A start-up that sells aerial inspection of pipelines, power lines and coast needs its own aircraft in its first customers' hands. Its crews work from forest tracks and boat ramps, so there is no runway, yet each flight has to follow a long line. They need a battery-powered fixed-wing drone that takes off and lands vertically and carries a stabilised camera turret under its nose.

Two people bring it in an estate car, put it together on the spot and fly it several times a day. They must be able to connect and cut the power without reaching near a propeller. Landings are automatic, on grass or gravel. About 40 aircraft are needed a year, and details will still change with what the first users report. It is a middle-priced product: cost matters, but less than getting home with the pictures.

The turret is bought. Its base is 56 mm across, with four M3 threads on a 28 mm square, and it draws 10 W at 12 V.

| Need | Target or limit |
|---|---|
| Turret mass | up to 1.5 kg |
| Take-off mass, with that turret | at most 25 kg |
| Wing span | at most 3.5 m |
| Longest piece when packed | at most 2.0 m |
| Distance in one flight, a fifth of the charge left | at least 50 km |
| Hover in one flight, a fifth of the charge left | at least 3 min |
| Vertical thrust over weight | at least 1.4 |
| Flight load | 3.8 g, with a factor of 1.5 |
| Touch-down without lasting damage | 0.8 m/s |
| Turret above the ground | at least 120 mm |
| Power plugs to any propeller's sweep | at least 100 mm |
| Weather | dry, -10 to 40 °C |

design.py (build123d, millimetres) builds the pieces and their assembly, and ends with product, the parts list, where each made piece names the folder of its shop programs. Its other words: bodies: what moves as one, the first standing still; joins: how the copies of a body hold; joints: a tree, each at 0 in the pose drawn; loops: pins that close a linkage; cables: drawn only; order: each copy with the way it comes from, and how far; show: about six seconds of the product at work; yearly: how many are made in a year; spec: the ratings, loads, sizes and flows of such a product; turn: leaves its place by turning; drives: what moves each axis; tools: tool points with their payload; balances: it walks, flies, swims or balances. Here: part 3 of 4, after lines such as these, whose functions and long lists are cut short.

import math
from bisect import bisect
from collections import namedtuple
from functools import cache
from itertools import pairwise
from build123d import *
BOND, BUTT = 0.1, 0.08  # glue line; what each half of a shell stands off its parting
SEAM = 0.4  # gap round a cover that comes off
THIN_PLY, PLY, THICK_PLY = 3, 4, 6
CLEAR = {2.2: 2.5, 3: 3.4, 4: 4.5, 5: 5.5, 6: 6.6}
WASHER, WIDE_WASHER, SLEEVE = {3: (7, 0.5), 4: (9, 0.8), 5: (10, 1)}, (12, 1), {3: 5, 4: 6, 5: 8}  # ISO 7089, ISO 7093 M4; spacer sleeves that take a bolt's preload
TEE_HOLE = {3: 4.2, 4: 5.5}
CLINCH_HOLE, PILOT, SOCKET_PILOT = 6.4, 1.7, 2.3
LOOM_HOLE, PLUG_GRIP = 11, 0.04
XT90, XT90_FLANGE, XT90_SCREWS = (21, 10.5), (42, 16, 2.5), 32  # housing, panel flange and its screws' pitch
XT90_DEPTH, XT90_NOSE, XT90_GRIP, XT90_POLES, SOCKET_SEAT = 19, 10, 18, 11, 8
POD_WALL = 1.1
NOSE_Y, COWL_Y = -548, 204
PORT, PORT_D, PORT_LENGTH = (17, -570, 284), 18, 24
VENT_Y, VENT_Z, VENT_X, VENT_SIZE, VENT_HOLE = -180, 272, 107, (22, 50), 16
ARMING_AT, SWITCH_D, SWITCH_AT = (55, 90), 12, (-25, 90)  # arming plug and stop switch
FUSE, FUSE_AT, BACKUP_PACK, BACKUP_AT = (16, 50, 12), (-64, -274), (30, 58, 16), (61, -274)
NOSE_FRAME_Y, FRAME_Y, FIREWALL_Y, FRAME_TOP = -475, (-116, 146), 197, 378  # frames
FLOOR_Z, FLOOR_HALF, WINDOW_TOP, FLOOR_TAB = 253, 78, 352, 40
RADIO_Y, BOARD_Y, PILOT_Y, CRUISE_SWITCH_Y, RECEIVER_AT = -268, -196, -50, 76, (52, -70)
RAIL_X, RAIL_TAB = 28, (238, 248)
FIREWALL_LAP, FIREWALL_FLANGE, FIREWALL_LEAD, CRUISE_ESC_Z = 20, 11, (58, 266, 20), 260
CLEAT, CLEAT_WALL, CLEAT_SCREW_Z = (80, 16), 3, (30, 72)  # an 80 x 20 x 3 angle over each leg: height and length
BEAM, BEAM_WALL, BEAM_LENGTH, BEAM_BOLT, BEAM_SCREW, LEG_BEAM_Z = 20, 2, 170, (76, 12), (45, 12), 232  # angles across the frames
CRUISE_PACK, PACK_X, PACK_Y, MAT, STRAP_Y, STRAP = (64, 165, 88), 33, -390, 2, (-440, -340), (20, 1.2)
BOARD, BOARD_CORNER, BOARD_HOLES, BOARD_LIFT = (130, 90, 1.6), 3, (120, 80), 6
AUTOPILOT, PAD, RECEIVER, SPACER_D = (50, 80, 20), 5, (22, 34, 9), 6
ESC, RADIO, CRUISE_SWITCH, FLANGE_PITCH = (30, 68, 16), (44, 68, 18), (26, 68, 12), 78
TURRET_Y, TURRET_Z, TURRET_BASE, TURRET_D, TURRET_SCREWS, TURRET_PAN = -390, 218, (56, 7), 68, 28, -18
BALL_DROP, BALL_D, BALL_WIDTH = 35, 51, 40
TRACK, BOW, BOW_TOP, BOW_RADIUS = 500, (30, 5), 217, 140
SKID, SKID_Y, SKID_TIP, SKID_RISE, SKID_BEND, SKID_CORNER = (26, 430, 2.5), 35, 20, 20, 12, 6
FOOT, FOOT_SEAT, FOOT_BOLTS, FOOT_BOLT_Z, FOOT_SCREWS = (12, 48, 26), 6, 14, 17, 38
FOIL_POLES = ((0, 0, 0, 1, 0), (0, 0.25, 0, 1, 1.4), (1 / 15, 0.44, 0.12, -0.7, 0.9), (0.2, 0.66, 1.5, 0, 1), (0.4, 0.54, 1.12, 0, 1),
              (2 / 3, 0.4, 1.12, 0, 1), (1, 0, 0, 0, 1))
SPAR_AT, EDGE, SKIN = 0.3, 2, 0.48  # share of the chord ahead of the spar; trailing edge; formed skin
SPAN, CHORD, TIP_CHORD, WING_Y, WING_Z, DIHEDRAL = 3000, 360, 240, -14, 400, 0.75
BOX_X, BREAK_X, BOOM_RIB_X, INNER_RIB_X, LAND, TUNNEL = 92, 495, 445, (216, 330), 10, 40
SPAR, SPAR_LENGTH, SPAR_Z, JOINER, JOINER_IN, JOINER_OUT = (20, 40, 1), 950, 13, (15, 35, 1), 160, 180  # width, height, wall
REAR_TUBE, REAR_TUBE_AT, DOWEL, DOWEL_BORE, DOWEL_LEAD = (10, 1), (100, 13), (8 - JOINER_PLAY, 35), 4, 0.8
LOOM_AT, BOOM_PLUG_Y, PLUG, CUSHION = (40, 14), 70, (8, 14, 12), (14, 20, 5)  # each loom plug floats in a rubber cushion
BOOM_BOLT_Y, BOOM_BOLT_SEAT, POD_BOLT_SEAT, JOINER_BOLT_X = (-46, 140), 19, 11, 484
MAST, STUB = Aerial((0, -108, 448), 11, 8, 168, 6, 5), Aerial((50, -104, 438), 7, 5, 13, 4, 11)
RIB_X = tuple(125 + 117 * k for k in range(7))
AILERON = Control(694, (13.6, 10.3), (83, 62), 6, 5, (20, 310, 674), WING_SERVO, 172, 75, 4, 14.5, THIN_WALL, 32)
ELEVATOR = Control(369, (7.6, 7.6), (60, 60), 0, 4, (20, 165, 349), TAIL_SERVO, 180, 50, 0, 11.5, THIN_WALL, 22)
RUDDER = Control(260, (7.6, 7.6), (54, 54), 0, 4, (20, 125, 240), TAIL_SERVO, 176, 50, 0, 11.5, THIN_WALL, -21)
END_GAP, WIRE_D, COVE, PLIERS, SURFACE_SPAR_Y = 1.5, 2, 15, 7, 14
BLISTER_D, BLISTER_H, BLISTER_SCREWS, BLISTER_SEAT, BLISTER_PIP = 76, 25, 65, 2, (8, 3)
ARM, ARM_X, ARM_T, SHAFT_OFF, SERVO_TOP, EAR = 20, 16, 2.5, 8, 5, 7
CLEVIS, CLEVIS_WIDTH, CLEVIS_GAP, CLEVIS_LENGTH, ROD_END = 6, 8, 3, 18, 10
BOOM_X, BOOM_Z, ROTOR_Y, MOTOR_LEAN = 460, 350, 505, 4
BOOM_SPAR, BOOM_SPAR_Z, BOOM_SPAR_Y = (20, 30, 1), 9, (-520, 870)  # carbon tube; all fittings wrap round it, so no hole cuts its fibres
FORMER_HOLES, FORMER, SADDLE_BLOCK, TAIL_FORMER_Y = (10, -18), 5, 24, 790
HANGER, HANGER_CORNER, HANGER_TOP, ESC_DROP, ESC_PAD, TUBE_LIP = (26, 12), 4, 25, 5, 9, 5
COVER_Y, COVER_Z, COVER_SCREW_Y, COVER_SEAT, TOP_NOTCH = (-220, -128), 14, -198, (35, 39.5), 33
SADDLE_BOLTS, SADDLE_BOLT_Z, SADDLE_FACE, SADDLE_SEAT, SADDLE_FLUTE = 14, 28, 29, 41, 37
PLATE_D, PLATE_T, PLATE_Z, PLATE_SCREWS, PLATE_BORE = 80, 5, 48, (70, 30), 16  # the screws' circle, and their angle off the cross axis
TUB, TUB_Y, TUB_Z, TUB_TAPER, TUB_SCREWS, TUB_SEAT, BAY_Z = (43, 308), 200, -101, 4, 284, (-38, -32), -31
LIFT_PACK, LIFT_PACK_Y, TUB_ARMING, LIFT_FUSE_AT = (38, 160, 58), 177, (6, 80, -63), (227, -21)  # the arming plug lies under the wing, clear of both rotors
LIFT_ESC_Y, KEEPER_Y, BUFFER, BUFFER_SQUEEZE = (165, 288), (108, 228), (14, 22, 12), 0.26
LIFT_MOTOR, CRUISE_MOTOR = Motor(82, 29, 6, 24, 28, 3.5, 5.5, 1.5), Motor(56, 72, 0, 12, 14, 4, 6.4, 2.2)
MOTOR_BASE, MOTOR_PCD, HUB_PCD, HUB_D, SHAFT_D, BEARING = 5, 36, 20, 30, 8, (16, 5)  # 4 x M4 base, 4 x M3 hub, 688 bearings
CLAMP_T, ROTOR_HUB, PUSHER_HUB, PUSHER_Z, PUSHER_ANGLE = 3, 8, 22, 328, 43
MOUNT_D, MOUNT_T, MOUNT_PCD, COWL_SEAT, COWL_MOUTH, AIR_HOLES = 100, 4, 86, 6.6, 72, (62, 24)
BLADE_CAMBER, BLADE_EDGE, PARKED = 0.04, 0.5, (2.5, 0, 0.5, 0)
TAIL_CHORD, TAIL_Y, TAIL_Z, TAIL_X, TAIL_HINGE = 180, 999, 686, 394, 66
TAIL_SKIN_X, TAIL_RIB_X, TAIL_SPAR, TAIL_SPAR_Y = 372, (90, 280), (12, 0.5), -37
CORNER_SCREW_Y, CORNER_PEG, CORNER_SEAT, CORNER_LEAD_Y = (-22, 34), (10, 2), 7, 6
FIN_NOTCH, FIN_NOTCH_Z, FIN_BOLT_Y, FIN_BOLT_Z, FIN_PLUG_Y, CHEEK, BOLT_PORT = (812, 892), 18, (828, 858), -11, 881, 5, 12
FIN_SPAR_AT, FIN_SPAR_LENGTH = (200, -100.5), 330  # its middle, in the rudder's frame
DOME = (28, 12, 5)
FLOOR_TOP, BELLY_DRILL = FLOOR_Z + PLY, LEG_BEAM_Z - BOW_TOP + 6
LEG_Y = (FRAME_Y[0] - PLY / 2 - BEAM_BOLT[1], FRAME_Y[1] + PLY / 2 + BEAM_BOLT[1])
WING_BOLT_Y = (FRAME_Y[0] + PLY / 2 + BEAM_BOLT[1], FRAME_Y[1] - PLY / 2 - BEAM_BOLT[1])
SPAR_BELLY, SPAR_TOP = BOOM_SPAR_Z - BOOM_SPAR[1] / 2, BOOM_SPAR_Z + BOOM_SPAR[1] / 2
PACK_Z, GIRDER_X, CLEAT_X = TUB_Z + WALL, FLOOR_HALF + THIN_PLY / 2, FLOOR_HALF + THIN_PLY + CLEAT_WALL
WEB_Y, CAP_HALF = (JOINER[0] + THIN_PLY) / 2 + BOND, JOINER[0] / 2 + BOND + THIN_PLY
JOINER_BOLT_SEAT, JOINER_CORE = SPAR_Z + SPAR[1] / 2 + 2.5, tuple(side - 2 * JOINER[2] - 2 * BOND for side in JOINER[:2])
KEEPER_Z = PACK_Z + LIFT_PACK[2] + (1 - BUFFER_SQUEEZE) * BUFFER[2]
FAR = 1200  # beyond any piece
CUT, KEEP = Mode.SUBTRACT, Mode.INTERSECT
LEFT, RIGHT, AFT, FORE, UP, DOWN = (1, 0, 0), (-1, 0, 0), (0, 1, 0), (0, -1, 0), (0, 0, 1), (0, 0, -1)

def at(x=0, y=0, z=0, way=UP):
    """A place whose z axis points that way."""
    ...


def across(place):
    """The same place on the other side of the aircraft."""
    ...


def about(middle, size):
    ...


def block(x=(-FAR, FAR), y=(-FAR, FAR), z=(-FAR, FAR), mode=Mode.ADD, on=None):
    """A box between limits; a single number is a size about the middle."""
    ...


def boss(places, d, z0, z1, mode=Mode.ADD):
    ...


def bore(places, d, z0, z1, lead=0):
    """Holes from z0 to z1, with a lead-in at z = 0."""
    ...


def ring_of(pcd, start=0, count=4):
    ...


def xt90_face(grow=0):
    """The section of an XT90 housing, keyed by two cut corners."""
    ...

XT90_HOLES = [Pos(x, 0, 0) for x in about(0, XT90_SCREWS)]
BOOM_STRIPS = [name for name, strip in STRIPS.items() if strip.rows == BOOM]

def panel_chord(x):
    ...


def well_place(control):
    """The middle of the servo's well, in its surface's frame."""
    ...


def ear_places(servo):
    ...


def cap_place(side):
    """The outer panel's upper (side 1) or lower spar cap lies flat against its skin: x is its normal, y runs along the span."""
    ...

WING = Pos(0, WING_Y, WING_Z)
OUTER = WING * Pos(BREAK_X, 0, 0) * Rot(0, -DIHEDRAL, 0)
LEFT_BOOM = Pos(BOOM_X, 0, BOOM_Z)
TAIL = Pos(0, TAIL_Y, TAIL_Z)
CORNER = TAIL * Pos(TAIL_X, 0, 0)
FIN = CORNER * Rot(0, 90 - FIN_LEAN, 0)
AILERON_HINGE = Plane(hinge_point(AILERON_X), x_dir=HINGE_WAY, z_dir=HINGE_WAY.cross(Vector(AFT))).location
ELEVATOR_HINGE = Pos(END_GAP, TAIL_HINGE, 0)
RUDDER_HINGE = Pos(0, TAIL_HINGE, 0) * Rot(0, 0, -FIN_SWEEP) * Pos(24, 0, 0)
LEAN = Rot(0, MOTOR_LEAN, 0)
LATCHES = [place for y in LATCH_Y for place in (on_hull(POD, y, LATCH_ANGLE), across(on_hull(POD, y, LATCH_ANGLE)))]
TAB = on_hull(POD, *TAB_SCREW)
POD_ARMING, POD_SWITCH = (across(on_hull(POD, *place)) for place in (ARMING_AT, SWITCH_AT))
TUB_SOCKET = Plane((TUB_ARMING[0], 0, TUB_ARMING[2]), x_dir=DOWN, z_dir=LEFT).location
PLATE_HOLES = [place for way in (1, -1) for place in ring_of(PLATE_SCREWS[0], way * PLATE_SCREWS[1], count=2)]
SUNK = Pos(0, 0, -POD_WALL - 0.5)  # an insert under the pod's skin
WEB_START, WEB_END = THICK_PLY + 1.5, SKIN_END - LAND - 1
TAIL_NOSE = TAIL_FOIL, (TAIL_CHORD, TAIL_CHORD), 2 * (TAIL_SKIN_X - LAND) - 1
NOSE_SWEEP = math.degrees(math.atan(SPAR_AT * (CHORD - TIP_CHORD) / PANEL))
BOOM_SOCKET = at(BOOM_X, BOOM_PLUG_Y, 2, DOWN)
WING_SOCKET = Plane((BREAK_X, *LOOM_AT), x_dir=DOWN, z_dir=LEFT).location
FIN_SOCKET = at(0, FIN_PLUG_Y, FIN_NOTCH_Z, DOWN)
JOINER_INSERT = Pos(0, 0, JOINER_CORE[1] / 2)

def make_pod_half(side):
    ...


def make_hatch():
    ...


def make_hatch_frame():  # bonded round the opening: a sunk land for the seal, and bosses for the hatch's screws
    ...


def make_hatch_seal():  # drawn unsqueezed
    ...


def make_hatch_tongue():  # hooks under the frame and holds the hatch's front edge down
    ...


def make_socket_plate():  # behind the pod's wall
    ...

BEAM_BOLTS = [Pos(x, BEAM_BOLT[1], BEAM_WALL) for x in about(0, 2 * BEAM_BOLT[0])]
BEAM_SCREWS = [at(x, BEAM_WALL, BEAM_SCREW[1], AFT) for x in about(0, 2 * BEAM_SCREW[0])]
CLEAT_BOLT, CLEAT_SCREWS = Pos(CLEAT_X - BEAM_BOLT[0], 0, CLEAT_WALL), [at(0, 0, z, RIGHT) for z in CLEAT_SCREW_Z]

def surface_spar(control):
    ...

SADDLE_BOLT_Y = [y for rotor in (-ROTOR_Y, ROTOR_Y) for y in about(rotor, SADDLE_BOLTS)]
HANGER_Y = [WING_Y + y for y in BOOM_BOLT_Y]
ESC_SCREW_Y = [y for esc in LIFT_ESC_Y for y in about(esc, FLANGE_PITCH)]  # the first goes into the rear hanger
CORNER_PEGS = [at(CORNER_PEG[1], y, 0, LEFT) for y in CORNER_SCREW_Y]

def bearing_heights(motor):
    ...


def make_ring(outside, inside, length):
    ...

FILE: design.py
def blade_section(chord, thick):
    """A cambered section about its middle, with its nose toward -x."""
    upper, lower = ([((s - 0.5) * chord, (c - 0.7) * BLADE_CAMBER * chord + side * (t * thick + s * BLADE_EDGE / 2)) for s, t, c, *_ in FOIL_POLES]
                    for side in (1, -1))
    with BuildSketch() as section:
        with BuildLine():
            Bezier(*lower)
            Line(lower[-1], upper[-1])
            Bezier(*upper[::-1])
        make_face()
    return section.sketch


@cache
def make_propeller(rows, hub, pushes=False):
    """Blades along y. Seen from +z, it pulls that way as it turns anticlockwise; one that pushes is turned over, and runs clockwise."""
    with BuildPart() as blade:
        for radius, chord, thick, pitch, sweep, rise in rows:
            section = blade_section(chord, thick)
            with BuildSketch(Plane.XZ.offset(-radius)):
                with Locations((sweep, hub / 2 + rise)):
                    add(section, rotation=180 * pushes - pitch)
        loft()
    with BuildPart() as propeller:
        boss([Pos()], HUB_D, 0, hub)
        with PolarLocations(0, 2):
            add(blade.part)
        Hole(SHAFT_D / 2)
        bore(ring_of(HUB_PCD, 45), 3.2, -1, hub + 1)
    return propeller.part


def make_servo_case(servo):
    """A flat wing servo with four ears; the output's axis is z, and the arm turns at z = 0."""
    ears = [(SERVO_FRAME.inverse() * p) for p in ear_places(servo)]
    with BuildPart() as case:
        block(servo.thick, about(-SHAFT_OFF, servo.long), (-SERVO_TOP - servo.high, -SERVO_TOP))
        fillet(case.edges().filter_by(Axis.Z), 1.5)
        block(6, EAR + 0.2, 2, on=ears)
        bore(ears, CLEAR[2.2], -2, 2)
        boss([Pos()], 9, -SERVO_TOP, 1 - SERVO_TOP)
        bore([Pos()], 5.1, -SERVO_TOP - 4, 0)
    return case.part


def make_servo_arm():
    """The splined output with its arm, along y."""
    with BuildPart() as arm:
        with BuildSketch():
            with Locations((0, ARM / 2)):
                SlotCenterToCenter(ARM, 6, rotation=90)
            with Locations((0, ARM)):
                Circle(1.05, mode=CUT)
        extrude(amount=ARM_T / 2, both=True)
        boss([Pos()], 9, 1.2 - SERVO_TOP, 1.5)
        boss([Pos()], 5, -SERVO_TOP - 3.9, 3)
    return arm.part


def make_clevis():
    """Its pin lies along z, its rod along y."""
    with BuildPart() as clevis:
        boss([Pos()], CLEVIS, *about(0, CLEVIS_WIDTH))
        block(CLEVIS, (0, ROD_END + 1), CLEVIS_WIDTH)
        boss([at(way=AFT)], CLEVIS - 0.5, ROD_END, CLEVIS_LENGTH)
        block(y=(-FAR, ROD_END - 1), z=CLEVIS_GAP, mode=CUT)
        bore([at(way=AFT)], 3, ROD_END - 2, CLEVIS_LENGTH)
        bore([Pos()], 2, -CLEVIS, 0)
        bore([Pos()], 2.1, 0, CLEVIS)
    return clevis.part


def make_case(size, radius=3):
    with BuildPart() as case:
        block(size[0], size[1], (0, size[2]))
        fillet(case.edges().filter_by(Axis.Y), radius)
    return case.part


def pack_socket(size):
    return at(0, size[1] / 2, size[2] / 2, AFT)


def make_pack(size):  # its XT90 socket lies in the end face, without the short lead
    with BuildPart() as pack:
        add(make_case(size))
        extrude(pack_socket(size) * xt90_face(-2), -XT90_NOSE - 0.5, mode=CUT)
    return pack.part


def make_safety_switch():
    with BuildPart() as switch:
        boss([Pos()], SWITCH_D, -14, 0)
        boss([Pos()], SWITCH_D + 3, 0, 1.5)
        boss([Pos()], 8, 0, 2)
    return switch.part


def make_grommet():
    with BuildPart() as grommet:
        boss([Pos()], LOOM_HOLE + 0.6, -FORMER / 2 - 2, FORMER / 2)
        chamfer(grommet.edges().sort_by(Axis.Z)[0], 1)
        boss([Pos()], LOOM_HOLE + 3, FORMER / 2, FORMER / 2 + 1.5)
        Hole(6 / 2)
    return grommet.part


def make_flanged_case(size):
    """A finned controller or radio, with a screw flange at each end."""
    with BuildPart() as case:
        block(size[0], size[1], (0, size[2]))
        block(14, FLANGE_PITCH + 8, (0, 2))
        block(2, size[1] - 10, (size[2] - 3, size[2]), CUT, on=[Pos(x, 0, 0) for x in range(-10, 11, 4)])
        bore([Pos(0, y, 0) for y in about(0, FLANGE_PITCH)], CLEAR[3], 0, 2)
    return case.part


def make_strap():
    wide, high = 2 * PACK_X + CRUISE_PACK[0], CRUISE_PACK[2] + MAT + PLY
    with BuildPart() as strap:
        with BuildSketch(Plane.XZ):
            with Locations((0, high / 2)):
                RectangleRounded(wide + 2 * STRAP[1], high + 2 * STRAP[1], 2 + STRAP[1])
                RectangleRounded(wide, high, 2, mode=CUT)
        extrude(amount=STRAP[0] / 2, both=True)
    return strap.part


def plug_nose(tight=0):
    """Keyed by two cut corners."""
    with BuildSketch() as nose:
        Rectangle(PLUG[0] - 2 + tight, PLUG[1] - 2)
        chamfer(nose.vertices().group_by(Axis.Y)[-1], 1.5)
    return nose.sketch


def make_loom_socket():
    with BuildPart() as socket:
        block(*PLUG[:2], (-PLUG[2], 0))
        extrude(plug_nose(), -6, mode=CUT)
        chamfer(socket.faces().sort_by(Axis.Z)[-1].inner_wires()[0].edges(), 0.6)
    return socket.part


def make_loom_plug():
    with BuildPart() as plug:
        block(*PLUG[:2], (0, PLUG[2]))
        extrude(plug_nose(PLUG_GRIP), -5.5)
        chamfer(plug.edges().group_by(Axis.Z)[0], 0.6)
    return plug.part


def make_arming_socket():
    wide, high, thick = XT90_FLANGE
    with BuildPart() as socket:
        with BuildSketch():
            RectangleRounded(wide, high, 4)
        extrude(amount=thick)
        extrude(xt90_face(), -XT90_DEPTH)
        boss([Pos(x, 0, 0) for x in about(0, XT90_POLES)], 6, -XT90_DEPTH - 6, -XT90_DEPTH)  # solder cups
        extrude(Pos(0, 0, thick) * xt90_face(-2), -XT90_NOSE - 0.5, mode=CUT)
        bore(XT90_HOLES, 3.2, 0, thick)
    return socket.part


def make_pack_plug():
    with BuildPart() as plug:
        extrude(xt90_face(), XT90_GRIP)
        extrude(xt90_face(PLUG_GRIP - 2), -XT90_NOSE)
        chamfer(plug.edges().group_by(Axis.Z)[0], 0.5)
    return plug.part


def make_arming_plug():
    """Its pull ring is folded flat."""
    with BuildPart() as plug:
        add(make_pack_plug())
        with BuildSketch(Pos(XT90[0] / 2, 0, XT90_GRIP)):
            Circle(13)
            Circle(10, mode=CUT)
        extrude(amount=2)
    return plug.part


def make_aerial(size):
    _, base, tip, high, stud, grip = size
    stud_length = grip + stud
    with BuildPart() as aerial:
        with BuildSketch(Plane.XZ) as profile:
            Polygon((0, -stud_length), (stud / 2, -stud_length), (stud / 2, 0), (base / 2, 0), (base / 2, high / 5), (tip / 2, high / 2), (tip / 2, high),
                    (0, high), align=None)
            fillet(profile.vertices().sort_by_distance((tip / 2, high, 0))[0], tip / 3)
        revolve()
    return aerial.part


def make_air_data_probe():
    with BuildPart() as probe:
        boss([Pos()], PORT_D, -PORT_LENGTH, 0)
        fillet(probe.edges().sort_by(Axis.Z)[-1], 1.5)
        bore([Pos()], 5, -12, 0, lead=1.5)
    return probe.part


def make_satellite_antenna():
    with BuildPart() as dome:
        with BuildSketch(Plane.XZ):
            with BuildLine():
                side = Polyline((0, DOME[1]), (0, 0), (DOME[0] / 2, 0), (DOME[0] / 2, DOME[1] - DOME[2] + 1))
                TangentArc(side @ 0, side @ 1, tangent=(1, 0))
            make_face()
        revolve()
    return dome.part


def make_turret_base():
    with BuildPart() as base:
        boss([Pos()], TURRET_BASE[0], -TURRET_BASE[1], 0)
        bore([Pos()], 20.1, -TURRET_BASE[1], -2)
        with GridLocations(TURRET_SCREWS, TURRET_SCREWS, 2, 2):
            Hole(3 / 2)
    return base.part


def make_turret_yoke():
    """About the ball's centre."""
    top = BALL_DROP - TURRET_BASE[1] - SEAM
    with BuildPart() as yoke:
        with Locations((0, 0, 7)):
            Sphere(TURRET_D / 2)
        block(z=(top, FAR), mode=CUT)
        block(BALL_WIDTH + 1, z=(-FAR, 19), mode=CUT)
        bore([at(way=LEFT)], BALL_D + 1, -BALL_WIDTH / 2 - 0.5, BALL_WIDTH / 2 + 0.5)
        bore([at(way=LEFT)], 10.1, -BALL_WIDTH / 2 - 4, BALL_WIDTH / 2 + 4)
        boss([Pos()], 20, top - 1, top + 5)
    return yoke.part


LENSES = ((at(0, -21.5, 5, FORE), 24), (at(-3, -21.5, -17, FORE), 14))  # daylight and thermal, on parallel axes


def make_turret_ball():
    with BuildPart() as ball:
        boss([at(way=LEFT)], BALL_D, -BALL_WIDTH / 2, BALL_WIDTH / 2)
        fillet(ball.edges().filter_by(GeomType.CIRCLE), 6)
        boss([at(way=LEFT)], 10, -BALL_WIDTH / 2 - 3.9, BALL_WIDTH / 2 + 3.9)
        boss([LENSES[1][0]], LENSES[1][1] + 2.5, -20, 0)
        for place, d in LENSES:
            bore([place], d, -5, 10)
    return ball.part


def make_lens(k):
    with BuildPart() as lens:
        boss([Pos()], LENSES[k][1], -5, -2.6 + 2 * k)
    return lens.part


def make_tee_nut(d, ply):  # without its prongs
    with BuildPart() as nut:
        boss([Pos()], {3: 10, 4: 15}[d], 0, 0.8)
        boss([Pos()], TEE_HOLE[d], 0.5 - ply, 0)
        Hole(d / 2)
    return nut.part


def make_sleeve(d, length):
    return make_ring(SLEEVE[d], d + 0.2, length)


@cache
def standard(name):
    """A screw, nut, washer, insert or rod, to its standard's sizes."""
    kind, size = name.split()
    d, length = (*map(float, size.lstrip("M").split("x")), 0)[:2]
    flats = {2: 3.8, 3: 5.5, 4: 7, 5: 8.5, 6: 10}.get(d)
    with BuildPart() as part:
        if kind in ("ISO10511", "ISO4035"):
            with BuildSketch():
                RegularPolygon(flats / 2, 6, major_radius=False)
            extrude(amount=d * (0.8 if kind == "ISO10511" else 0.5))
            if kind == "ISO10511":
                boss([Pos()], 0.94 * flats, 0, d + 1)
        elif kind == "INSERT":
            boss([Pos()], d + 1, -length, 0)
        elif kind == "ISO7089":
            add(make_ring(WASHER[d][0], CLEAR[d] - 0.2, WASHER[d][1]))
        elif kind == "CLINCH":
            boss([Pos()], CLINCH_HOLE, -0.9, 0)
            boss([Pos()], 8.7, 0, 2)
        else:
            boss([Pos()], d, -length, 0)
        top = {"ISO4762": d, "ISO7380": 0.55 * d, "TAPPING": 0.83 * d, "ISO10642": 0}.get(kind)
        if kind == "ISO4762":
            boss([Pos()], flats, 0, top)
        elif kind in ("ISO7380", "TAPPING"):
            boss([Pos()], 1.9 * d, 0, top)
            fillet(part.edges().sort_by(Axis.Z)[-1], 0.46 * d)
        elif kind == "ISO10642":
            Cone(d / 2, 1.12 * d, 0.62 * d, align=(Align.CENTER, Align.CENTER, Align.MAX))
        if top is not None:
            with BuildSketch(Plane.XY.offset(top)):
                RegularPolygon(0.36 * d, 6)
            extrude(amount=-0.4 * d, mode=CUT)
        elif kind != "ROD":
            Hole(d / 2)
    return part.part


# ======== Where the copies go
def both(*places):
    """These places on the left, then the same on the right."""
    return [*places, *map(across, places)]


def on_booms(*places):
    return both(*[LEFT_BOOM * p for p in places])


def on_each(frames, places):
    return [frame * place for frame in frames for place in places]


def raised(places, z):
    return [p * Pos(0, 0, z) for p in places]


def handed(name, *places):
    return {f"Left {name}": list(places), f"Right {name}": [across(p) for p in places]}


def cross_bolts(ys, z, *xs):
    """Places on the booms' cross bolts, which look away from the spar."""
    return on_booms(*[at(x, y, z, LEFT if x > 0 else RIGHT) for y in ys for x in xs])


def on_controls(places, controls=slice(None)):
    """Places about each servo's well: aileron, elevator and rudder on the left, then on the right."""
    return both(*[hinge * well_place(control) * p for hinge, control in CONTROLS[controls] for p in places(control)])


def clevis_place(y, way):
    return Plane((ARM_X, SHAFT_OFF + y, -ARM), x_dir=(0, 0, -way), z_dir=LEFT).location

CONTROLS = [(OUTER * AILERON_HINGE, AILERON), (TAIL * ELEVATOR_HINGE, ELEVATOR), (FIN * RUDDER_HINGE, RUDDER)]
SERVO_FRAME = Plane((ARM_X, SHAFT_OFF, 0), x_dir=DOWN, z_dir=LEFT).location
ALONG_X = Rot(0, 0, -90)
ROTOR_SPOTS = [Pos(0, y, 0) for y in (-ROTOR_Y, ROTOR_Y)]
PLATES = on_booms(*on_each(ROTOR_SPOTS, [LEAN * Pos(0, 0, PLATE_Z)]))
LIFT_MOTORS = raised(PLATES, PLATE_T)
LIFT_BELLS = [place * Rot(0, 0, angle) for place, angle in zip(LIFT_MOTORS, PARKED)]
ROTORS = raised(LIFT_BELLS, LIFT_MOTOR.high + LIFT_MOTOR.boss)
MOUNT = at(0, COWL_Y - MOUNT_T, PUSHER_Z, AFT)
CRUISE = MOUNT * Pos(0, 0, MOUNT_T)
CRUISE_BELL = CRUISE * Rot(0, 0, 90 + PUSHER_ANGLE)
CLAMPS = raised(ROTORS, ROTOR_HUB) + raised([CRUISE_BELL], CRUISE_MOTOR.high + PUSHER_HUB)
BEAMS = [Pos(0, FRAME_Y[0] - PLY / 2, LEG_BEAM_Z) * Rot(0, 0, 180), Pos(0, FRAME_Y[0] + PLY / 2, FRAME_TOP) * Rot(0, 180, 0),
         Pos(0, FRAME_Y[1] + PLY / 2, LEG_BEAM_Z), Pos(0, FRAME_Y[1] - PLY / 2, FRAME_TOP) * Rot(180, 0, 0)]
LEG_BOLTS = [Pos(x, y, BOW_TOP) for y in LEG_Y for x in about(0, 2 * BEAM_BOLT[0])]
FEET = [Pos(side * (TRACK + BOW[1]) / 2, y, SKID[2]) * Rot(0, 0, 90 - 90 * side) for side in (1, -1) for y in LEG_Y]
BOARD_POSTS = [Pos(x, y, FLOOR_TOP) for x in about(0, BOARD_HOLES[0]) for y in about(BOARD_Y, BOARD_HOLES[1])]
FLOOR_UNITS = [Pos(0, RADIO_Y, FLOOR_TOP) * ALONG_X, Pos(0, CRUISE_SWITCH_Y, FLOOR_TOP)]
UNIT_POSTS = on_each(FLOOR_UNITS, [Pos(0, y, 0) for y in about(0, FLANGE_PITCH)])
TURRET_POSTS = [Pos(x, y, TURRET_Z) for x in about(0, TURRET_SCREWS) for y in about(TURRET_Y, TURRET_SCREWS)]
BALL = Pos(0, TURRET_Y, TURRET_Z - BALL_DROP) * Rot(0, 0, TURRET_PAN)
CLEATS = [Pos(side * CLEAT_X, y, LEG_BEAM_Z + BEAM_WALL) * Rot(0, 0, 90 + 90 * side) for side in (1, -1) for y in LEG_Y]
BEAM_WASHERS = on_each(on_each(BEAMS, BEAM_SCREWS), [at(0, 0, -BEAM_WALL - PLY, DOWN)])
CLEAT_WASHERS = on_each(on_each(CLEATS, CLEAT_SCREWS), [at(0, 0, -CLEAT_WALL - THIN_PLY, DOWN)])
CRUISE_ESC = at(0, COWL_Y - MOUNT_T, CRUISE_ESC_Z, AFT) * ALONG_X
FIREWALL_POSTS = [CRUISE_ESC * Pos(0, y, 0) for y in about(0, FLANGE_PITCH)]
PLATE_SEATS = on_each(on_each(PLATES, PLATE_HOLES), [at(0, 0, SADDLE_SEAT - PLATE_Z, DOWN)])
ESC_SEATS = [at(0, y, SPAR_BELLY - ESC_DROP, DOWN) for y in ESC_SCREW_Y]
POD_SEAT = POD_ARMING * Pos(0, 0, -POD_WALL - 2 * BOND)
TUB_POSTS = [Pos(0, y, 0) for y in about(TUB_Y, TUB_SCREWS)]
SOCKETS = both(WING * WING_SOCKET, WING * BOOM_SOCKET, LEFT_BOOM * FIN_SOCKET)
BRACKETS = [Pos(side * BOOM_X, TUB_ARMING[1], BOOM_Z) * Rot(0, 0, 90 - 90 * side) for side in (1, -1)]
ARMING_SOCKETS = on_each(BRACKETS, [TUB_SOCKET]) + raised([POD_ARMING], BOND / 2)
WING_SEATS = [Pos(x, y, WING_Z + POD_BOLT_SEAT) for y in WING_BOLT_Y for x in about(0, 2 * BEAM_BOLT[0])]
BOOM_SEATS = both(*[WING * Pos(BOOM_X, y, BOOM_BOLT_SEAT) for y in BOOM_BOLT_Y])
JOINER_BLOCKS = both(WING * Pos(JOINER_BOLT_X, 0, SPAR_Z))
FIN_FACE = BOOM_SPAR[0] / 2 + CHEEK
LIFT_PACKS, CRUISE_PACKS = on_booms(Pos(0, LIFT_PACK_Y, PACK_Z)), both(Pos(PACK_X, PACK_Y, FLOOR_TOP + MAT))
KEEPERS = on_booms(*[Pos(0, y, KEEPER_Z) for y in KEEPER_Y])
GROMMETS = [at(side * FORMER_HOLES[0], y, FORMER_HOLES[1], AFT) for side, y in zip((-1, -1, -1, 1), (COVER_SCREW_Y, *about(TUB_Y, TUB_SCREWS), TAIL_FORMER_Y))]

AT = {
    # pod
    **handed("pod half", Pos()), **handed("vent", Pos(0, VENT_Y, 0)),
    **{name: [Pos()] for name in ("Hatch", "Hatch frame", "Hatch seal", "Hatch tongue", "Nose cap", "Nose ring", "Firewall ring", "Pod keel strip", "Cowl")},
    "Hatch screw": raised(LATCHES, BOND / 2), "Hatch insert": on_each(LATCHES, [SUNK]),
    "Cap screw": [TAB], "Cap insert": [TAB * SUNK], "Air data probe": [at(*PORT, FORE)],
    "Nose frame": [Pos(0, NOSE_FRAME_Y, 0)], "Front frame": [Pos(0, FRAME_Y[0], 0)], "Rear frame": [Pos(0, FRAME_Y[1], 0)],
    "Firewall": [Pos(0, FIREWALL_Y, 0)], "Floor": [Pos(0, 0, FLOOR_Z)], "Floor rail": both(Pos(RAIL_X, 0, 0)),
    "Girder": both(Pos(GIRDER_X, 0, 0)), "Leg cleat": CLEATS, "Cleat screw": on_each(CLEATS, CLEAT_SCREWS), "Cleat washer": CLEAT_WASHERS,
    "Cleat nut": raised(CLEAT_WASHERS, WASHER[3][1]), "Leg nut": on_each(CLEATS, [CLEAT_BOLT]),
    "Cross beam": BEAMS, "Clinch nut": on_each(BEAMS[1::2], BEAM_BOLTS), "Beam nut": on_each(BEAMS, BEAM_SCREWS),
    "Beam washer": BEAM_WASHERS, "Beam screw": raised(BEAM_WASHERS, WIDE_WASHER[1]),
    "Tee nut": on_each(BOARD_POSTS + UNIT_POSTS, [at(0, 0, -PLY, DOWN)]),
    "Board spacer": BOARD_POSTS, "Power board": [Pos(0, BOARD_Y, FLOOR_TOP + BOARD_LIFT)], "Board screw": raised(BOARD_POSTS, BOARD_LIFT + BOARD[2]),
    "Radio": FLOOR_UNITS[:1], "Unit screw": raised(UNIT_POSTS, 2), "Receiver": [Pos(*RECEIVER_AT, FLOOR_TOP)],
    "Autopilot pad": [Pos(0, PILOT_Y, FLOOR_TOP)], "Autopilot": [Pos(0, PILOT_Y, FLOOR_TOP + PAD)],
    "Pack mat": [Pos(0, PACK_Y, FLOOR_TOP)], "Cruise pack": CRUISE_PACKS, "Pack strap": [Pos(0, y, FLOOR_Z) for y in STRAP_Y],
    "Arming socket": ARMING_SOCKETS, "Arming plug": raised(ARMING_SOCKETS, XT90_FLANGE[2]), "Socket plate": [POD_SEAT], "Arming bracket": BRACKETS,
    "Socket screw": on_each(raised(ARMING_SOCKETS, XT90_FLANGE[2]), XT90_HOLES),
    "Safety switch": raised([POD_SWITCH], BOND / 2), "Cruise fuse": [Pos(*FUSE_AT, FLOOR_TOP)], "Backup pack": [Pos(*BACKUP_AT, FLOOR_TOP)],
    "Pack plug": on_each(LIFT_PACKS, [pack_socket(LIFT_PACK)]) + on_each(CRUISE_PACKS, [pack_socket(CRUISE_PACK)]),
    "Turret base": [Pos(0, TURRET_Y, TURRET_Z)], "Turret yoke": [BALL], "Turret ball": [BALL],
    "Daylight lens": [BALL * LENSES[0][0]], "Thermal lens": [BALL * LENSES[1][0]],
    "Turret spacer": TURRET_POSTS, "Turret screw": raised(TURRET_POSTS, FLOOR_TOP - TURRET_Z),
    # cruise drive
    "Cruise switch": FLOOR_UNITS[1:], "Cruise controller": [CRUISE_ESC], "Firewall screw": raised(FIREWALL_POSTS, 2),
    "Firewall nut": on_each(FIREWALL_POSTS, [at(0, 0, -THICK_PLY, DOWN)]),
    "Pusher mount": [MOUNT], "Mount screw": on_each([CRUISE], ring_of(MOUNT_PCD, 45)),
    "Mount nut": on_each([MOUNT * at(0, 0, -THICK_PLY, DOWN)], ring_of(MOUNT_PCD, 45)),
    "Cruise motor screw": on_each([MOUNT * at(way=DOWN)], ring_of(MOTOR_PCD)), "Cowl screw": on_each(raised([CRUISE], COWL_SEAT), ring_of(MOUNT_PCD)),
    "Cruise motor base": [CRUISE], "Cruise motor stator": [CRUISE], "Cruise motor bell": [CRUISE_BELL], "Cruise motor circlip": raised([CRUISE_BELL], 1.22),
    "Cruise motor bearing": [CRUISE * Pos(0, 0, z) for z in bearing_heights(CRUISE_MOTOR)],
    "Pusher propeller": raised([CRUISE_BELL], CRUISE_MOTOR.high), "Pusher screw": on_each(raised(CLAMPS[4:], CLAMP_T), ring_of(HUB_PCD, 45)),
    # legs
    "Leg bow": [Pos(0, y, 0) for y in LEG_Y], "Leg post": LEG_BOLTS, "Leg bolt": on_each(LEG_BOLTS, [at(0, 0, -BOW[1], DOWN)]),
    "Foot": FEET, "Foot screw": on_each(FEET, [at(0, y, FOOT_BOLT_Z, LEFT) for y in about(0, FOOT_BOLTS)]),
    "Skid": both(Pos((TRACK + BOW[1] - FOOT[0]) / 2, SKID_Y, 0)), "Skid screw": on_each(FEET, [at(-FOOT[0] / 2, y, -SKID[2], DOWN) for y in about(0, FOOT_SCREWS)]),
    # centre wing
    "Centre box": [WING], "Centre spar": [WING * Pos(0, 0, SPAR_Z)], "Rear tube": [WING * Pos(0, *REAR_TUBE_AT)],
    "Inner rib": both(*[WING * Pos(x, 0, 0) for x in INNER_RIB_X]),
    **handed("boom rib", WING), **handed("inner top skin", WING), **handed("inner bottom skin", WING),
    "Wing sleeve": on_each(WING_SEATS, [at(way=DOWN)]), "Wing washer": WING_SEATS, "Wing bolt": raised(WING_SEATS, WASHER[5][1]),
    "Joiner bolt": both(WING * Pos(JOINER_BOLT_X, 0, JOINER_BOLT_SEAT)), "Joiner insert": on_each(JOINER_BLOCKS, [JOINER_INSERT]),
    "Mast": [Pos(*MAST.at)], "Mast nut": [Pos(*MAST.at) * at(0, 0, -MAST.grip, DOWN)],
    "Stub aerial": [Pos(*STUB.at)], "Stub nut": [Pos(*STUB.at) * at(0, 0, -STUB.grip, DOWN)],
    "Wing socket": SOCKETS[0::3], "Boom socket": SOCKETS[1::3], "Fin socket": SOCKETS[2::3],
    "Wing plug": SOCKETS[0::3], "Boom plug": SOCKETS[1::3], "Fin plug": SOCKETS[2::3],
    "Plug cushion": [place * Pos(0, 0, PLUG[2] - CUSHION[2] if k % 3 else 0.5) for k, place in enumerate(SOCKETS)],
    "Inner nose strip": [WING * Pos(x, -SPAR_AT * CHORD, 0) for x in (BOX_X + LAND + 0.5, 0.5 - BOOM_RIB_X)],
    # outer wings
    **handed("nose strip", OUTER * Pos(WEB_START, -SPAR_AT * panel_chord(WEB_START), 0) * Rot(0, 0, NOSE_SWEEP)), **handed("edge strip", OUTER),
    "Joiner": [WING * Pos(side * BREAK_X, 0, SPAR_Z) * Rot(0, 0, 90 - 90 * side) for side in (1, -1)],
    "Joiner block": JOINER_BLOCKS, "Joiner tip": both(WING * at(BREAK_X - JOINER_IN, 0, SPAR_Z, RIGHT)),
    "Joiner collar": both(WING * at(BREAK_X, 0, SPAR_Z, RIGHT)),
    "Root rib": both(WING * Pos(BREAK_X + BOND + THICK_PLY / 2, 0, 0)), "Wing dowel": both(WING * at(BREAK_X + 8, *REAR_TUBE_AT, RIGHT)),
    **{f"Outer rib {k + 1}": both(OUTER * Pos(x, 0, 0)) for k, x in enumerate(RIB_X)},
    "Main web": both(OUTER * Pos(0, -WEB_Y, 0) * ALONG_X), "Joiner web": both(OUTER * Pos(0, WEB_Y, 0) * ALONG_X),
    "Spar cap": both(OUTER * cap_place(1), OUTER * cap_place(-1)),
    "Aileron spar": both(OUTER * AILERON_HINGE * Pos(0, -COVE - THIN_PLY / 2, 0) * ALONG_X),
    **handed("outer top skin", OUTER), **handed("outer bottom skin", OUTER), **handed("wing tip", OUTER),
    # control surfaces
    **handed("inner aileron", CONTROLS[0][0]), **handed("outer aileron", CONTROLS[0][0]), **handed("elevator", CONTROLS[1][0]), **handed("rudder", CONTROLS[2][0]),
    **{f"{name} wire": both(hinge * Pos((control.length + control.stub) / 2, 0, 0))
       for name, (hinge, control) in zip(("Aileron", "Elevator", "Rudder"), CONTROLS)},
    **{f"{name} tube": both(hinge * surface_spar(control)) for name, (hinge, control) in zip(("Aileron", "Elevator", "Rudder"), CONTROLS)},
    "Hinge lug": both(*[hinge * Pos(x, 0, 0) for hinge, control in CONTROLS for x in control.lugs]),
    **handed("aileron frame", CONTROLS[0][0] * well_place(AILERON)), **handed("elevator frame", CONTROLS[1][0] * well_place(ELEVATOR)),
    **handed("blister", *on_controls(lambda c: [Pos(0, 0, -c.pad)])[:3]),
    "Blister screw": on_controls(lambda c: [at(0, y, -c.pad - BLISTER_SEAT, DOWN) for y in about(0, BLISTER_SCREWS)]),
    "Wing servo": on_controls(lambda c: [SERVO_FRAME], slice(1)), "Tail servo": on_controls(lambda c: [SERVO_FRAME], slice(1, 3)),
    "Wing servo arm": on_controls(lambda c: [SERVO_FRAME * ALONG_X], slice(1)), "Tail servo arm": on_controls(lambda c: [SERVO_FRAME * ALONG_X], slice(1, 3)),
    "Servo screw": on_controls(lambda c: on_each(ear_places(c.servo), [at(0, 0, -1, DOWN)])),
    "Clevis": on_controls(lambda c: [clevis_place(0, 1), clevis_place(c.reach, -1)]),
    "Clevis pin": on_controls(lambda c: raised([clevis_place(0, 1), clevis_place(c.reach, -1)], CLEVIS_WIDTH / 2)),
    "Wing pushrod": on_controls(lambda c: [at(ARM_X, SHAFT_OFF + ROD_END, -ARM, FORE)], slice(1)),
    "Tail pushrod": on_controls(lambda c: [at(ARM_X, SHAFT_OFF + ROD_END, -ARM, FORE)], slice(1, 3)),
    # booms
    **{name: on_booms(Pos()) for name in ("Left boom shell", "Right boom shell", "Boom nose", "Boom tail", "Boom cover", *BOOM_STRIPS)},
    "Boom spar": on_booms(Pos(0, sum(BOOM_SPAR_Y) / 2, BOOM_SPAR_Z)), "Saddle block": on_booms(*ROTOR_SPOTS), "Front former": on_booms(Pos(0, COVER_SCREW_Y, 0)),
    "Bay former": on_booms(*TUB_POSTS), "Tail former": on_booms(Pos(0, TAIL_FORMER_Y, 0)),
    "Cover insert": on_booms(Pos(0, COVER_SCREW_Y, COVER_SEAT[0])), "Cover screw": on_booms(Pos(0, COVER_SCREW_Y, COVER_SEAT[1])),
    "Hanger": on_booms(*[Pos(0, y, BOOM_SPAR_Z) for y in HANGER_Y]),
    "Spar sleeve": raised(cross_bolts(FIN_BOLT_Y, FIN_BOLT_Z, BOOM_SPAR[0] / 2), -BOOM_SPAR[0]),
    "Boom sleeve": on_each(BOOM_SEATS, [at(way=DOWN)]), "Boom washer": BOOM_SEATS, "Boom bolt": raised(BOOM_SEATS, WASHER[5][1]),
    "Saddle": [Pos(side * BOOM_X, y, BOOM_Z) * Rot(0, 0, 90 - 90 * side) for side in (1, -1) for y in (-ROTOR_Y, ROTOR_Y)],
    "Saddle sleeve": raised(cross_bolts(SADDLE_BOLT_Y, SADDLE_BOLT_Z, SADDLE_FACE), -2 * SADDLE_FACE),
    "Saddle washer": cross_bolts(SADDLE_BOLT_Y, SADDLE_BOLT_Z, SADDLE_FACE, -SADDLE_FACE),
    "Saddle bolt": cross_bolts(SADDLE_BOLT_Y, SADDLE_BOLT_Z, SADDLE_FACE + WASHER[3][1]),
    "Saddle nut": cross_bolts(SADDLE_BOLT_Y, SADDLE_BOLT_Z, -SADDLE_FACE - WASHER[3][1]),
    "Motor plate": PLATES, "Plate sleeve": raised(PLATE_SEATS, SADDLE_SEAT - PLATE_Z), "Plate washer": PLATE_SEATS, "Plate screw": raised(PLATE_SEATS, WASHER[4][1]),
    "Lift motor screw": on_each(on_each(PLATES, [at(way=DOWN)]), ring_of(MOTOR_PCD)),
    "Lift motor base": LIFT_MOTORS, "Lift motor stator": LIFT_MOTORS, "Lift motor bell": LIFT_BELLS, "Lift motor circlip": raised(LIFT_BELLS, 1.22),
    "Lift motor bearing": on_each(LIFT_MOTORS, [Pos(0, 0, z) for z in bearing_heights(LIFT_MOTOR)]),
    "Clockwise rotor": ROTORS[0::3], "Anticlockwise rotor": ROTORS[1:3],
    "Rotor clamp": CLAMPS, "Rotor screw": on_each(raised(CLAMPS[:4], CLAMP_T), ring_of(HUB_PCD, 45)),
    "Lift controller": on_booms(*[at(0, y, SPAR_BELLY - ESC_DROP, DOWN) for y in LIFT_ESC_Y]),
    "Controller pad": on_booms(*[Pos(0, y, SPAR_BELLY) for y in ESC_SCREW_Y[1:]]), "Controller insert": on_booms(*ESC_SEATS[1:]),
    "Controller screw": on_booms(*raised(ESC_SEATS, 2)),
    **handed("battery pod", LEFT_BOOM * Pos(0, TUB_Y, 0)), "Lift pack": LIFT_PACKS,
    "Lift fuse": on_booms(*[at(way[0] * BUFFER[0] / 2, *LIFT_FUSE_AT, way) * ALONG_X for way in (LEFT, RIGHT)]),
    "Pack keeper": KEEPERS, "Pack buffer": raised(KEEPERS, -BUFFER[2]), "Grommet": on_booms(*GROMMETS),
    "Boom plug holder": on_booms(Pos(0, WING_Y + BOOM_PLUG_Y, SPAR_TOP)), "Fin plug holder": on_booms(Pos(0, FIN_PLUG_Y, 0)),
    "Pod insert": on_booms(*on_each(TUB_POSTS, [at(0, 0, TUB_SEAT[1], DOWN)])), "Pod screw": on_booms(*on_each(TUB_POSTS, [at(0, 0, TUB_SEAT[0], DOWN)])),
    # tail
    **{name: [TAIL] for name in ("Tail top skin", "Tail bottom skin", "Antenna rib")},
    "Tail spar": [TAIL * Pos(0, TAIL_SPAR_Y, 0)], "Tail rib": both(*[TAIL * Pos(x, 0, 0) for x in TAIL_RIB_X]),
    "Elevator spar": [TAIL * Pos(0, TAIL_HINGE - COVE - THIN_PLY / 2, 0)], "Satellite antenna": [TAIL * Pos(0, 0, 4)],
    **handed("tail corner", CORNER), **handed("fin", FIN), "Fin spar": both(FIN * RUDDER_HINGE * Pos(*FIN_SPAR_AT)),
    "Corner insert": both(*on_each([CORNER], CORNER_PEGS)), "Corner screw": both(*on_each([CORNER], raised(CORNER_PEGS, CORNER_SEAT))),
    "Tail nose strip": [TAIL * Pos(-TAIL_NOSE[2] / 2, -SPAR_AT * TAIL_CHORD, 0)], "Fin washer": cross_bolts(FIN_BOLT_Y, FIN_BOLT_Z, FIN_FACE, -FIN_FACE),
    "Fin bolt": cross_bolts(FIN_BOLT_Y, FIN_BOLT_Z, FIN_FACE + WASHER[4][1]), "Fin nut": cross_bolts(FIN_BOLT_Y, FIN_BOLT_Z, -FIN_FACE - WASHER[4][1]),
}

# Locking: the cross bolts have nylon-insert nuts. Screws undone in the field (hatch, cap, cowl, covers, wing, booms, joiners, battery pods) have a nylon
# patch; the other metal threads get thread locker. Those that clamp nylon or polycarbonate are drawn to 0.6 N m, wing and boom bolts to 2 N m.
# Tailplane and fins come off as one.
STANDARD = {
    "Hatch screw": "ISO7380 M4x8", "Hatch insert": "INSERT M4x6", "Cap screw": "ISO7380 M3x6", "Cap insert": "INSERT M3x4",
    "Clinch nut": "CLINCH M5", "Beam screw": "ISO7380 M4x16", "Beam nut": "ISO10511 M4", "Board screw": "ISO4762 M3x12", "Unit screw": "ISO4762 M3x8",
    "Turret screw": "ISO10642 M3x45", "Mount screw": "ISO4762 M4x12", "Cruise motor screw": "ISO10642 M4x8",
    "Cowl screw": "ISO4762 M3x10", "Pusher screw": "ISO4762 M3x30", "Leg bolt": "ISO4762 M5x30", "Foot screw": "ISO7380 M4x12", "Skid screw": "ISO10642 M3x10",
    "Wing bolt": "ISO4762 M5x40", "Joiner bolt": "ISO4762 M4x12", "Joiner insert": "INSERT M4x6", "Mast nut": "ISO4035 M6", "Stub nut": "ISO4035 M4",
    "Blister screw": "TAPPING 2.2x6.5", "Servo screw": "TAPPING 2.2x6.5", "Clevis pin": "ISO4762 M2x8",
    "Wing pushrod": "ROD M3x55", "Tail pushrod": "ROD M3x30", "Cover insert": "INSERT M3x4", "Cover screw": "ISO7380 M3x8",
    "Controller insert": "INSERT M3x4", "Boom bolt": "ISO4762 M5x45", "Saddle bolt": "ISO4762 M3x65", "Saddle nut": "ISO10511 M3",
    "Plate screw": "ISO4762 M4x12", "Lift motor screw": "ISO10642 M4x10", "Rotor screw": "ISO7380 M3x16", "Controller screw": "ISO4762 M3x6",
    "Pod insert": "INSERT M4x6", "Pod screw": "ISO4762 M4x12", "Corner insert": "INSERT M4x6", "Corner screw": "ISO4762 M4x12",
    "Fin bolt": "ISO4762 M4x40", "Fin nut": "ISO10511 M4", "Fin washer": "ISO7089 M4", "Plate washer": "ISO7089 M4", "Saddle washer": "ISO7089 M3",
    "Leg nut": "CLINCH M5", "Cleat screw": "ISO7380 M3x12", "Cleat washer": "ISO7089 M3", "Cleat nut": "ISO10511 M3", "Firewall screw": "ISO4762 M3x10",
    "Socket screw": "TAPPING 2.9x9.5", "Wing washer": "ISO7089 M5", "Boom washer": "ISO7089 M5",
}


def copies(name, piece=None):
    piece = standard(STANDARD[name]) if piece is None else piece
    return [place * piece for place in AT[name]]


# ======== Words for the product's description
SIDES = ("left", "right")
SURFACES = [f"{side} {name}" for side in SIDES for name in ("aileron", "elevator", "rudder")]
ROTOR_NAMES = [f"{side} {end} rotor" for side in SIDES for end in ("front", "rear")]
HINGES = both(*[hinge for hinge, _ in CONTROLS])
WELLS = on_controls(lambda c: [Pos()])
OUTER_RIBS = [f"Outer rib {k + 1}" for k in range(len(RIB_X))]
MOTOR_FIXED, MOTOR_MOVING = ("base", "stator", "bearing"), ("bell", "circlip")
WHITE, BLACK = "#eceeef paint", "black plastic"


def pieces_of(name):
    return [name] if name in AT else [f"Left {name.lower()}", f"Right {name.lower()}"]


def every(*names):
    """All copies of these pieces; a name without its side means the left and the right one."""
    return [f"{piece}-{k + 1}" for name in names for piece in pieces_of(name) for k in range(len(AT[piece]))]


def share(k, count, *names):
    """The k-th of so many equal shares of each piece's copies."""
    return [copy for name in names for i, copy in enumerate(every(name)) if i * count // len(every(name)) == k]


def place_of(copy):
    name, _, number = copy.rpartition("-")
    return AT[name][int(number) - 1]


def point(place, x=0, y=0, z=0):
    return [round(v, 4) for v in (place * Pos(x, y, z)).position]


def heading(place, way=UP):
    return [round(v, 6) for v in (place * Pos(*way)).position - place.position]


def joined(how, first, *seconds):
    """Joins each copy to the copy of the other piece that it belongs with."""
    pairs = [(every(first), every(second)) for second in seconds]
    return [[a[k * len(a) // max(len(a), len(b))], b[k * len(b) // max(len(a), len(b))], how] for a, b in pairs for k in range(max(len(a), len(b)))]


def made(material, finish, *names):
    return {piece: {"folder": piece.lower().replace(" ", "_"), "material": material, "finish": finish} for name in names for piece in pieces_of(name)}


def bought(what, material, finish, grams, **more):
    return {"bought": what, "material": material, "finish": finish, "grams": grams, **more}


def tapped(places, d, z0, z1):
    return [{"male": False, "d": d, "pitch": {2: 0.4, 3: 0.5, 4: 0.7, 6: 1}[d], "from": point(p, z=z0), "to": point(p, z=z1)} for p in places]


def stud(aerial):
    return [{**thread, "male": True} for thread in tapped([Pos()], aerial.stud, 0, -aerial.grip - aerial.stud)]


def motor_pieces(name, what, motor, base, stator, bell):
    return {f"{name} base": bought(what, "aluminium", "black anodised", base, threads=tapped(ring_of(MOTOR_PCD), 4, 0, MOTOR_BASE)),
            f"{name} stator": bought(what, "copper on silicon steel", "copper", stator),
            f"{name} bell": bought(what, "aluminium and steel", "black anodised", bell, threads=tapped(ring_of(HUB_PCD, 45), 3, motor.high + motor.boss, motor.high - 5.5)),
            f"{name} bearing": bought(what, "bearing steel", "steel", 4), f"{name} circlip": bought(what, "spring steel", "blackened steel", 0.4)}


def linkage(k):
    """Servo, arm and pushrod of the k-th control surface."""
    kind, number = ("Wing", k // 3 + 1) if k % 3 == 0 else ("Tail", k - k // 3)
    return [f"{kind} {part}-{number}" for part in ("servo", "servo arm", "pushrod")]


def surface_copies(k):
    return share(k // 3, 2, *(("Inner aileron", "Outer aileron", "Aileron tube", "Aileron wire"), ("Elevator", "Elevator tube", "Elevator wire"),
                              ("Rudder", "Rudder tube", "Rudder wire"))[k % 3])


def hinge_joint(name, on, place, way=UP, **more):
    return {"name": name, "type": "hinge", "on": on, "moves": name, "at": point(place), "axis": heading(place, way), **more}


def cable(d, finish, *points):
    """Through these points of the airframe."""
    p = [Vector(*v) for v in points]
    ways = [(b - a).normalized() for a, b in pairwise(p)]
    ways = [ways[0], *[(u * (c - b).length + v * (b - a).length).normalized() for u, v, a, b, c in zip(ways, ways[1:], p, p[1:], p[2:])], ways[-1]]
    return {"d": d, "finish": finish, "through": [["airframe", [round(v, 2) for v in q], [round(v, 3) for v in way]] for q, way in zip(p, ways)]}


def cable_pair(d, finish, *points):
    return [cable(d, finish, *[(side * x, y, z) for x, y, z in points]) for side in (1, -1)]


def via(frame, *points):
    return [point(frame, *p) for p in points]


def pack_loop(start, end):
    """From a pole of the lift pack's plug round the empty end of the battery pod, and forward again above the pack."""
    return [(start, 275, -71), (start, 308, -78), (start, 328, -58), ((start + end) / 2, 310, -37), (end, 262, -36)]


def up_the_fin(y):
    """From the fin's plug to the rudder's well, so far aft of the middle lead."""
    return [*via(LEFT_BOOM, (0, FIN_PLUG_Y + y, 30)), *via(FIN, (290, y - 118, 0), (250, y - 104, 0)), *via(WELLS[2], (52, y, 1), (38, y, 2))]


def over_the_servo(well, y):
    return via(well, (26, y, 6.6), (0, y, 7), (-26, y, 6.6), (-38, y, 2))


def into_the_tailplane(y):
    lead = CORNER_LEAD_Y + y
    return [*up_the_fin(y), *over_the_servo(WELLS[2], y), *via(FIN, (60, y - 14, 0), (16, lead, 0)), *via(CORNER, (0, lead, 0), (-14, lead, 1)),
            *via(TAIL, (TAIL_RIB_X[1], lead, 0)), *via(WELLS[1], (38, y, 2))]


def put(names, way=UP, travel=80):
    return {"put": list(names), "from": list(way), "travel": travel}


def fasten(names, travel=70):
    """Steps that bring each of these in along its own axis."""
    ways = {}
    for name in names:
        ways.setdefault(tuple(heading(place_of(name))), []).append(name)
    return [put(group, way, travel) for way, group in ways.items()]


def in_turn(k, count, *names):
    """Steps that bring in the k-th share of these fasteners, one kind after the other."""
    return [step for name in names for step in fasten(share(k, count, name))]


def group(name, first, *steps):
    return {"group": name, "steps": [{"put": list(first)}, *steps]}


def control_steps(k):
    """Lugs, surface, hinge wire, servo with its linkage, blister."""
    name, (servo, arm, rod), (*surface, wire) = SURFACES[k], linkage(k), surface_copies(k)
    clevises, pins = share(k, 6, "Clevis"), share(k, 6, "Clevis pin")
    aft, out = heading(HINGES[k], AFT), heading(WELLS[k], DOWN)
    along = heading(HINGES[k], LEFT if (k < 3) == (k % 3 < 2) else RIGHT)
    bonded = group(name, surface[:1], *[put([part], along, 760) for part in surface[1:]])
    return [put(share(k, 6, "Hinge lug"), aft), bonded, put([f"@{name}"], aft), put([wire], along, 760),
            group(f"{name} pushrod", [rod], put(clevises[:1], heading(WELLS[k], FORE)), put(clevises[1:], heading(WELLS[k], AFT))),
            group(f"{name} drive", [servo, arm], put([f"@{name} pushrod"], out), *fasten(pins[:1])),
            put([f"@{name} drive"], out), *fasten(share(k, 6, "Servo screw") + pins[1:]), put(share(k, 6, "Blister"), out), *fasten(share(k, 6, "Blister screw"))]


def pod_steps():
    frames = [group(f"frame {k + 1}", every(name), *[step for i in (2 * k, 2 * k + 1) for step in (
        put(share(i, 4, "Cross beam"), heading(BEAMS[i], AFT)), *in_turn(i, 4, "Beam washer", "Beam screw", "Beam nut"))], *fasten(share(k, 2, "Clinch nut")))
        for k, name in enumerate(("Front frame", "Rear frame"))]
    cleats = [step for k, way in enumerate((LEFT, LEFT, RIGHT, RIGHT)) for step in (
        group(f"cleat {k + 1}", share(k, 4, "Leg cleat"), put(share(k, 4, "Leg nut"), UP, 100)), put([f"@cleat {k + 1}"], way))]
    sides = lambda name: [put(share(k, 2, name), way) for k, way in enumerate((LEFT, RIGHT))]
    return [{"put": every("Floor")}, *sides("Girder"), *frames, put(["@frame 1"], AFT, 380), put(["@frame 2"], AFT, 100), *fasten(every("Tee nut")),
            *cleats, *in_turn(0, 1, "Cleat screw", "Cleat washer", "Cleat nut"),
            put(every("Floor rail"), FORE, 400), put(every("Nose frame"), FORE), {"put": every("Pack strap"), "in_place": "threaded"},
            group("firewall", every("Firewall"), put(every("Firewall ring"), FORE), *fasten(every("Mount nut", "Firewall nut"))), put(["@firewall"], AFT),
            put(every("Pod keel strip"), DOWN), put(every("Hatch frame"), UP, 150), put(every("Left pod half"), LEFT, 200), put(every("Nose ring"), RIGHT, 200),
            group("right half", every("Right pod half"), put(every("Socket plate"), LEFT)), put(["@right half"], RIGHT, 200),
            put(every("Hatch seal")), *fasten(every("Hatch insert", "Cap insert")), *sides("Vent"),
            *fasten(["Arming socket-3", "Safety switch-1"]), *fasten(share(2, 3, "Socket screw")),
            group("legs", every("Skid")[:1], put(share(0, 2, "Foot")), *fasten(share(0, 2, "Skid screw")), put(every("Leg bow")),
                  put(share(1, 2, "Foot"), DOWN), *fasten(every("Foot screw")), put(every("Skid")[1:], DOWN), *fasten(share(1, 2, "Skid screw"))),
            put(every("Leg post"), DOWN), put(["@legs"], DOWN), *fasten(every("Leg bolt")),
            put(every("Turret spacer"), DOWN), put(every("Turret base", "Turret yoke", "Turret ball", "Daylight lens", "Thermal lens"), DOWN),
            *fasten(every("Turret screw"), 200), put(every("Board spacer", "Radio", "Receiver", "Autopilot pad", "Cruise switch", "Cruise fuse", "Backup pack"), UP, 200),
            put(every("Power board", "Autopilot"), UP, 200), *fasten(every("Board screw", "Unit screw"), 200),
            group("cruise drive", every(*[f"Cruise motor {part}" for part in MOTOR_FIXED + MOTOR_MOVING]), put(every("Pusher mount"), FORE),
                  *fasten(every("Cruise motor screw"))),
            put(every("Cruise controller"), AFT), *fasten(every("Firewall screw")),
            put(["@cruise drive"], AFT), *fasten(every("Mount screw"), 120), put(every("Cowl"), AFT, 120), *fasten(every("Cowl screw")),
            put(every("Nose cap"), FORE), *fasten(every("Cap screw", "Air data probe"))]


def centre_wing_group():
    sides = [step for k, way in enumerate((LEFT, RIGHT)) for step in (
        *[put([rib], way, 400) for rib in share(k, 2, "Inner rib")], put(share(k, 2, "Boom rib"), way))]
    return group("centre wing", every("Centre box"), put(every("Mast", "Stub aerial")),
                 {"put": every("Mast nut", "Stub nut"), "path": [[0, 0, -20], [0, 20, 0], [0, 0, -60]]},
                 put(every("Centre spar", "Rear tube"), LEFT, 700), *sides, *fasten(every("Wing socket", "Boom socket")),
                 *fasten(every("Wing sleeve", "Boom sleeve", "Wing washer", "Boom washer")),
                 put(every("Inner bottom skin"), DOWN), put(every("Inner nose strip")), put(every("Inner top skin")))


def boom_steps(k):
    mine = lambda *names: share(k, 2, *names)
    blocks, hangers, bays, motors = mine("Saddle block"), mine("Hanger"), mine("Bay former"), []
    for i in (2 * k, 2 * k + 1):
        motors += [group(f"lift drive {i + 1}", share(i, 4, *[f"Lift motor {part}" for part in MOTOR_FIXED + MOTOR_MOVING]),
                         put(share(i, 4, "Motor plate"), heading(PLATES[i], DOWN)), *fasten(share(i, 4, "Lift motor screw"))),
                   put([f"@lift drive {i + 1}"], heading(PLATES[i]))]
    return [group(f"{SIDES[k]} boom", mine("Boom spar"), *[put([name], FORE, 500) for name in (hangers[0], *mine("Front former"), blocks[0])],
                  *[put([name], AFT, 900) for name in (bays[0], hangers[1], bays[1], blocks[1], *mine("Tail former", "Fin plug holder"))], *fasten(mine("Grommet"), 20),
                  *fasten(mine("Spar sleeve")), put(mine("Boom plug holder")), put(mine("Plug cushion")[1:]), put(mine("Boom plug", "Fin plug")),
                  put(mine("Controller pad"), DOWN), *fasten(mine("Controller insert", "Cover insert", "Pod insert")),
                  put(mine("Front keel strip", "Rear keel strip"), DOWN), put(mine("Rear crown strip")), put(mine("Left boom shell"), LEFT),
                  put(mine("Front crown strip", "Middle crown strip"), RIGHT), put(mine("Right boom shell"), RIGHT),
                  put(mine("Boom nose"), FORE), put(mine("Boom tail"), AFT), put(mine("Saddle", "Boom cover")), *fasten(mine("Saddle sleeve", "Cover screw")), *motors,
                  *in_turn(k, 2, "Plate sleeve", "Plate washer", "Plate screw", "Saddle washer", "Saddle bolt", "Saddle nut"),
                  put(mine("Lift controller", "Arming bracket"), DOWN), *fasten([*mine("Controller screw"), f"Arming socket-{k + 1}"]), *fasten(share(k, 3, "Socket screw")),
                  group(f"{SIDES[k]} fuses", mine("Pack keeper")[1:], *fasten(mine("Lift fuse"))), put([f"@{SIDES[k]} fuses"], DOWN),
                  put(mine("Pack keeper")[:1], DOWN), put(mine("Pack buffer"), DOWN)),
            put([f"@{SIDES[k]} boom"], DOWN, 150), *fasten(mine("Boom bolt"))]

def tail_group():
    sides = [step for k, way in enumerate((LEFT, RIGHT)) for step in (
        *[put([rib], way, 400) for rib in share(k, 2, "Tail rib")], put(share(k, 2, "Tail corner"), way))]
    fins = [step for k, way in enumerate((LEFT, RIGHT)) for step in (
        group(f"{SIDES[k]} fin", share(k, 2, "Fin"), put(share(k, 2, "Fin spar"), heading(HINGES[3 * k + 2], way), 400),
              *fasten(share(k, 2, "Fin socket")), *control_steps(3 * k + 2)), put([f"@{SIDES[k]} fin"], way))]
    return group("tail", every("Tail spar"), put(every("Antenna rib"), LEFT, 450), *sides, put(every("Elevator spar"), AFT),
                 put(every("Tail bottom skin"), DOWN), put(every("Elevator frame", "Tail nose strip")), put(every("Tail top skin")), put(every("Satellite antenna")),
                 *fasten(every("Corner insert")), *control_steps(1), *control_steps(4), *fins, *fasten(every("Corner screw")))


def outer_wing_steps(k):
    mine = lambda *names: share(k, 2, *names)
    frame, (out, inward) = both(OUTER)[k], ((LEFT, RIGHT), (RIGHT, LEFT))[k]
    return [group(f"{SIDES[k]} wing", mine("Joiner"),
                  group(f"{SIDES[k]} joiner block", mine("Joiner block"), *fasten(mine("Joiner insert"))), put([f"@{SIDES[k]} joiner block"], inward, 200),
                  put(mine("Main web"), FORE), put(mine("Joiner web"), AFT), put(mine("Root rib"), inward, 200),
                  put(mine("Joiner collar"), inward, 200), put(mine("Joiner tip"), inward),
                  put(mine("Wing dowel"), inward), put(mine("Plug cushion")[:1], out), put(mine("Wing plug"), out),
                  put(mine(*OUTER_RIBS), heading(frame)), put(mine("Aileron spar"), heading(HINGES[3 * k], AFT)),
                  *[put([cap], heading(frame, way)) for cap, way in zip(mine("Spar cap"), (UP, DOWN))], put(mine("Outer bottom skin"), heading(frame, DOWN)),
                  put(mine("Nose strip", "Edge strip"), heading(frame)), put(mine("Aileron frame"), heading(WELLS[3 * k])), put(mine("Outer top skin"), heading(frame)),
                  put(mine("Wing tip"), heading(frame, out)), *control_steps(3 * k)),
            put([f"@{SIDES[k]} wing"], out, 200), *fasten(mine("Joiner bolt")),
            group(f"{SIDES[k]} pack", mine("Lift pack"), *fasten([f"Pack plug-{k + 1}"])),
            group(f"{SIDES[k]} battery", mine("Battery pod"), put([f"@{SIDES[k]} pack"], UP, 120)),
            put([f"@{SIDES[k]} battery"], DOWN), *fasten(mine("Pod screw"), 90)]


def flight(lift, cruise, roll=0, pitch=0, yaw=0, pan=0, tilt=0):
    return {**{name: way * 360 * lift for name, way in zip(ROTOR_NAMES, (-1, 1, 1, -1))}, "pusher": -360 * cruise,
            **dict(zip(SURFACES, (roll, pitch, yaw, -roll, pitch, -yaw))), "turret pan": pan, "turret tilt": tilt}


if __name__ == "__main__":
    assembly = Compound(children=[
        *copies("Left pod half", make_pod_half(1)),  # Left pod half
        *copies("Right pod half", make_pod_half(-1)),  # Right pod half
        *copies("Hatch", make_hatch()),  # Hatch
        *copies("Hatch frame", make_hatch_frame()),  # Hatch frame
        *copies("Hatch seal", make_hatch_seal()),  # Hatch seal
        *copies("Hatch tongue", make_hatch_tongue()),  # Hatch tongue
        *copies("Socket plate", make_socket_plate()),  # Socket plate
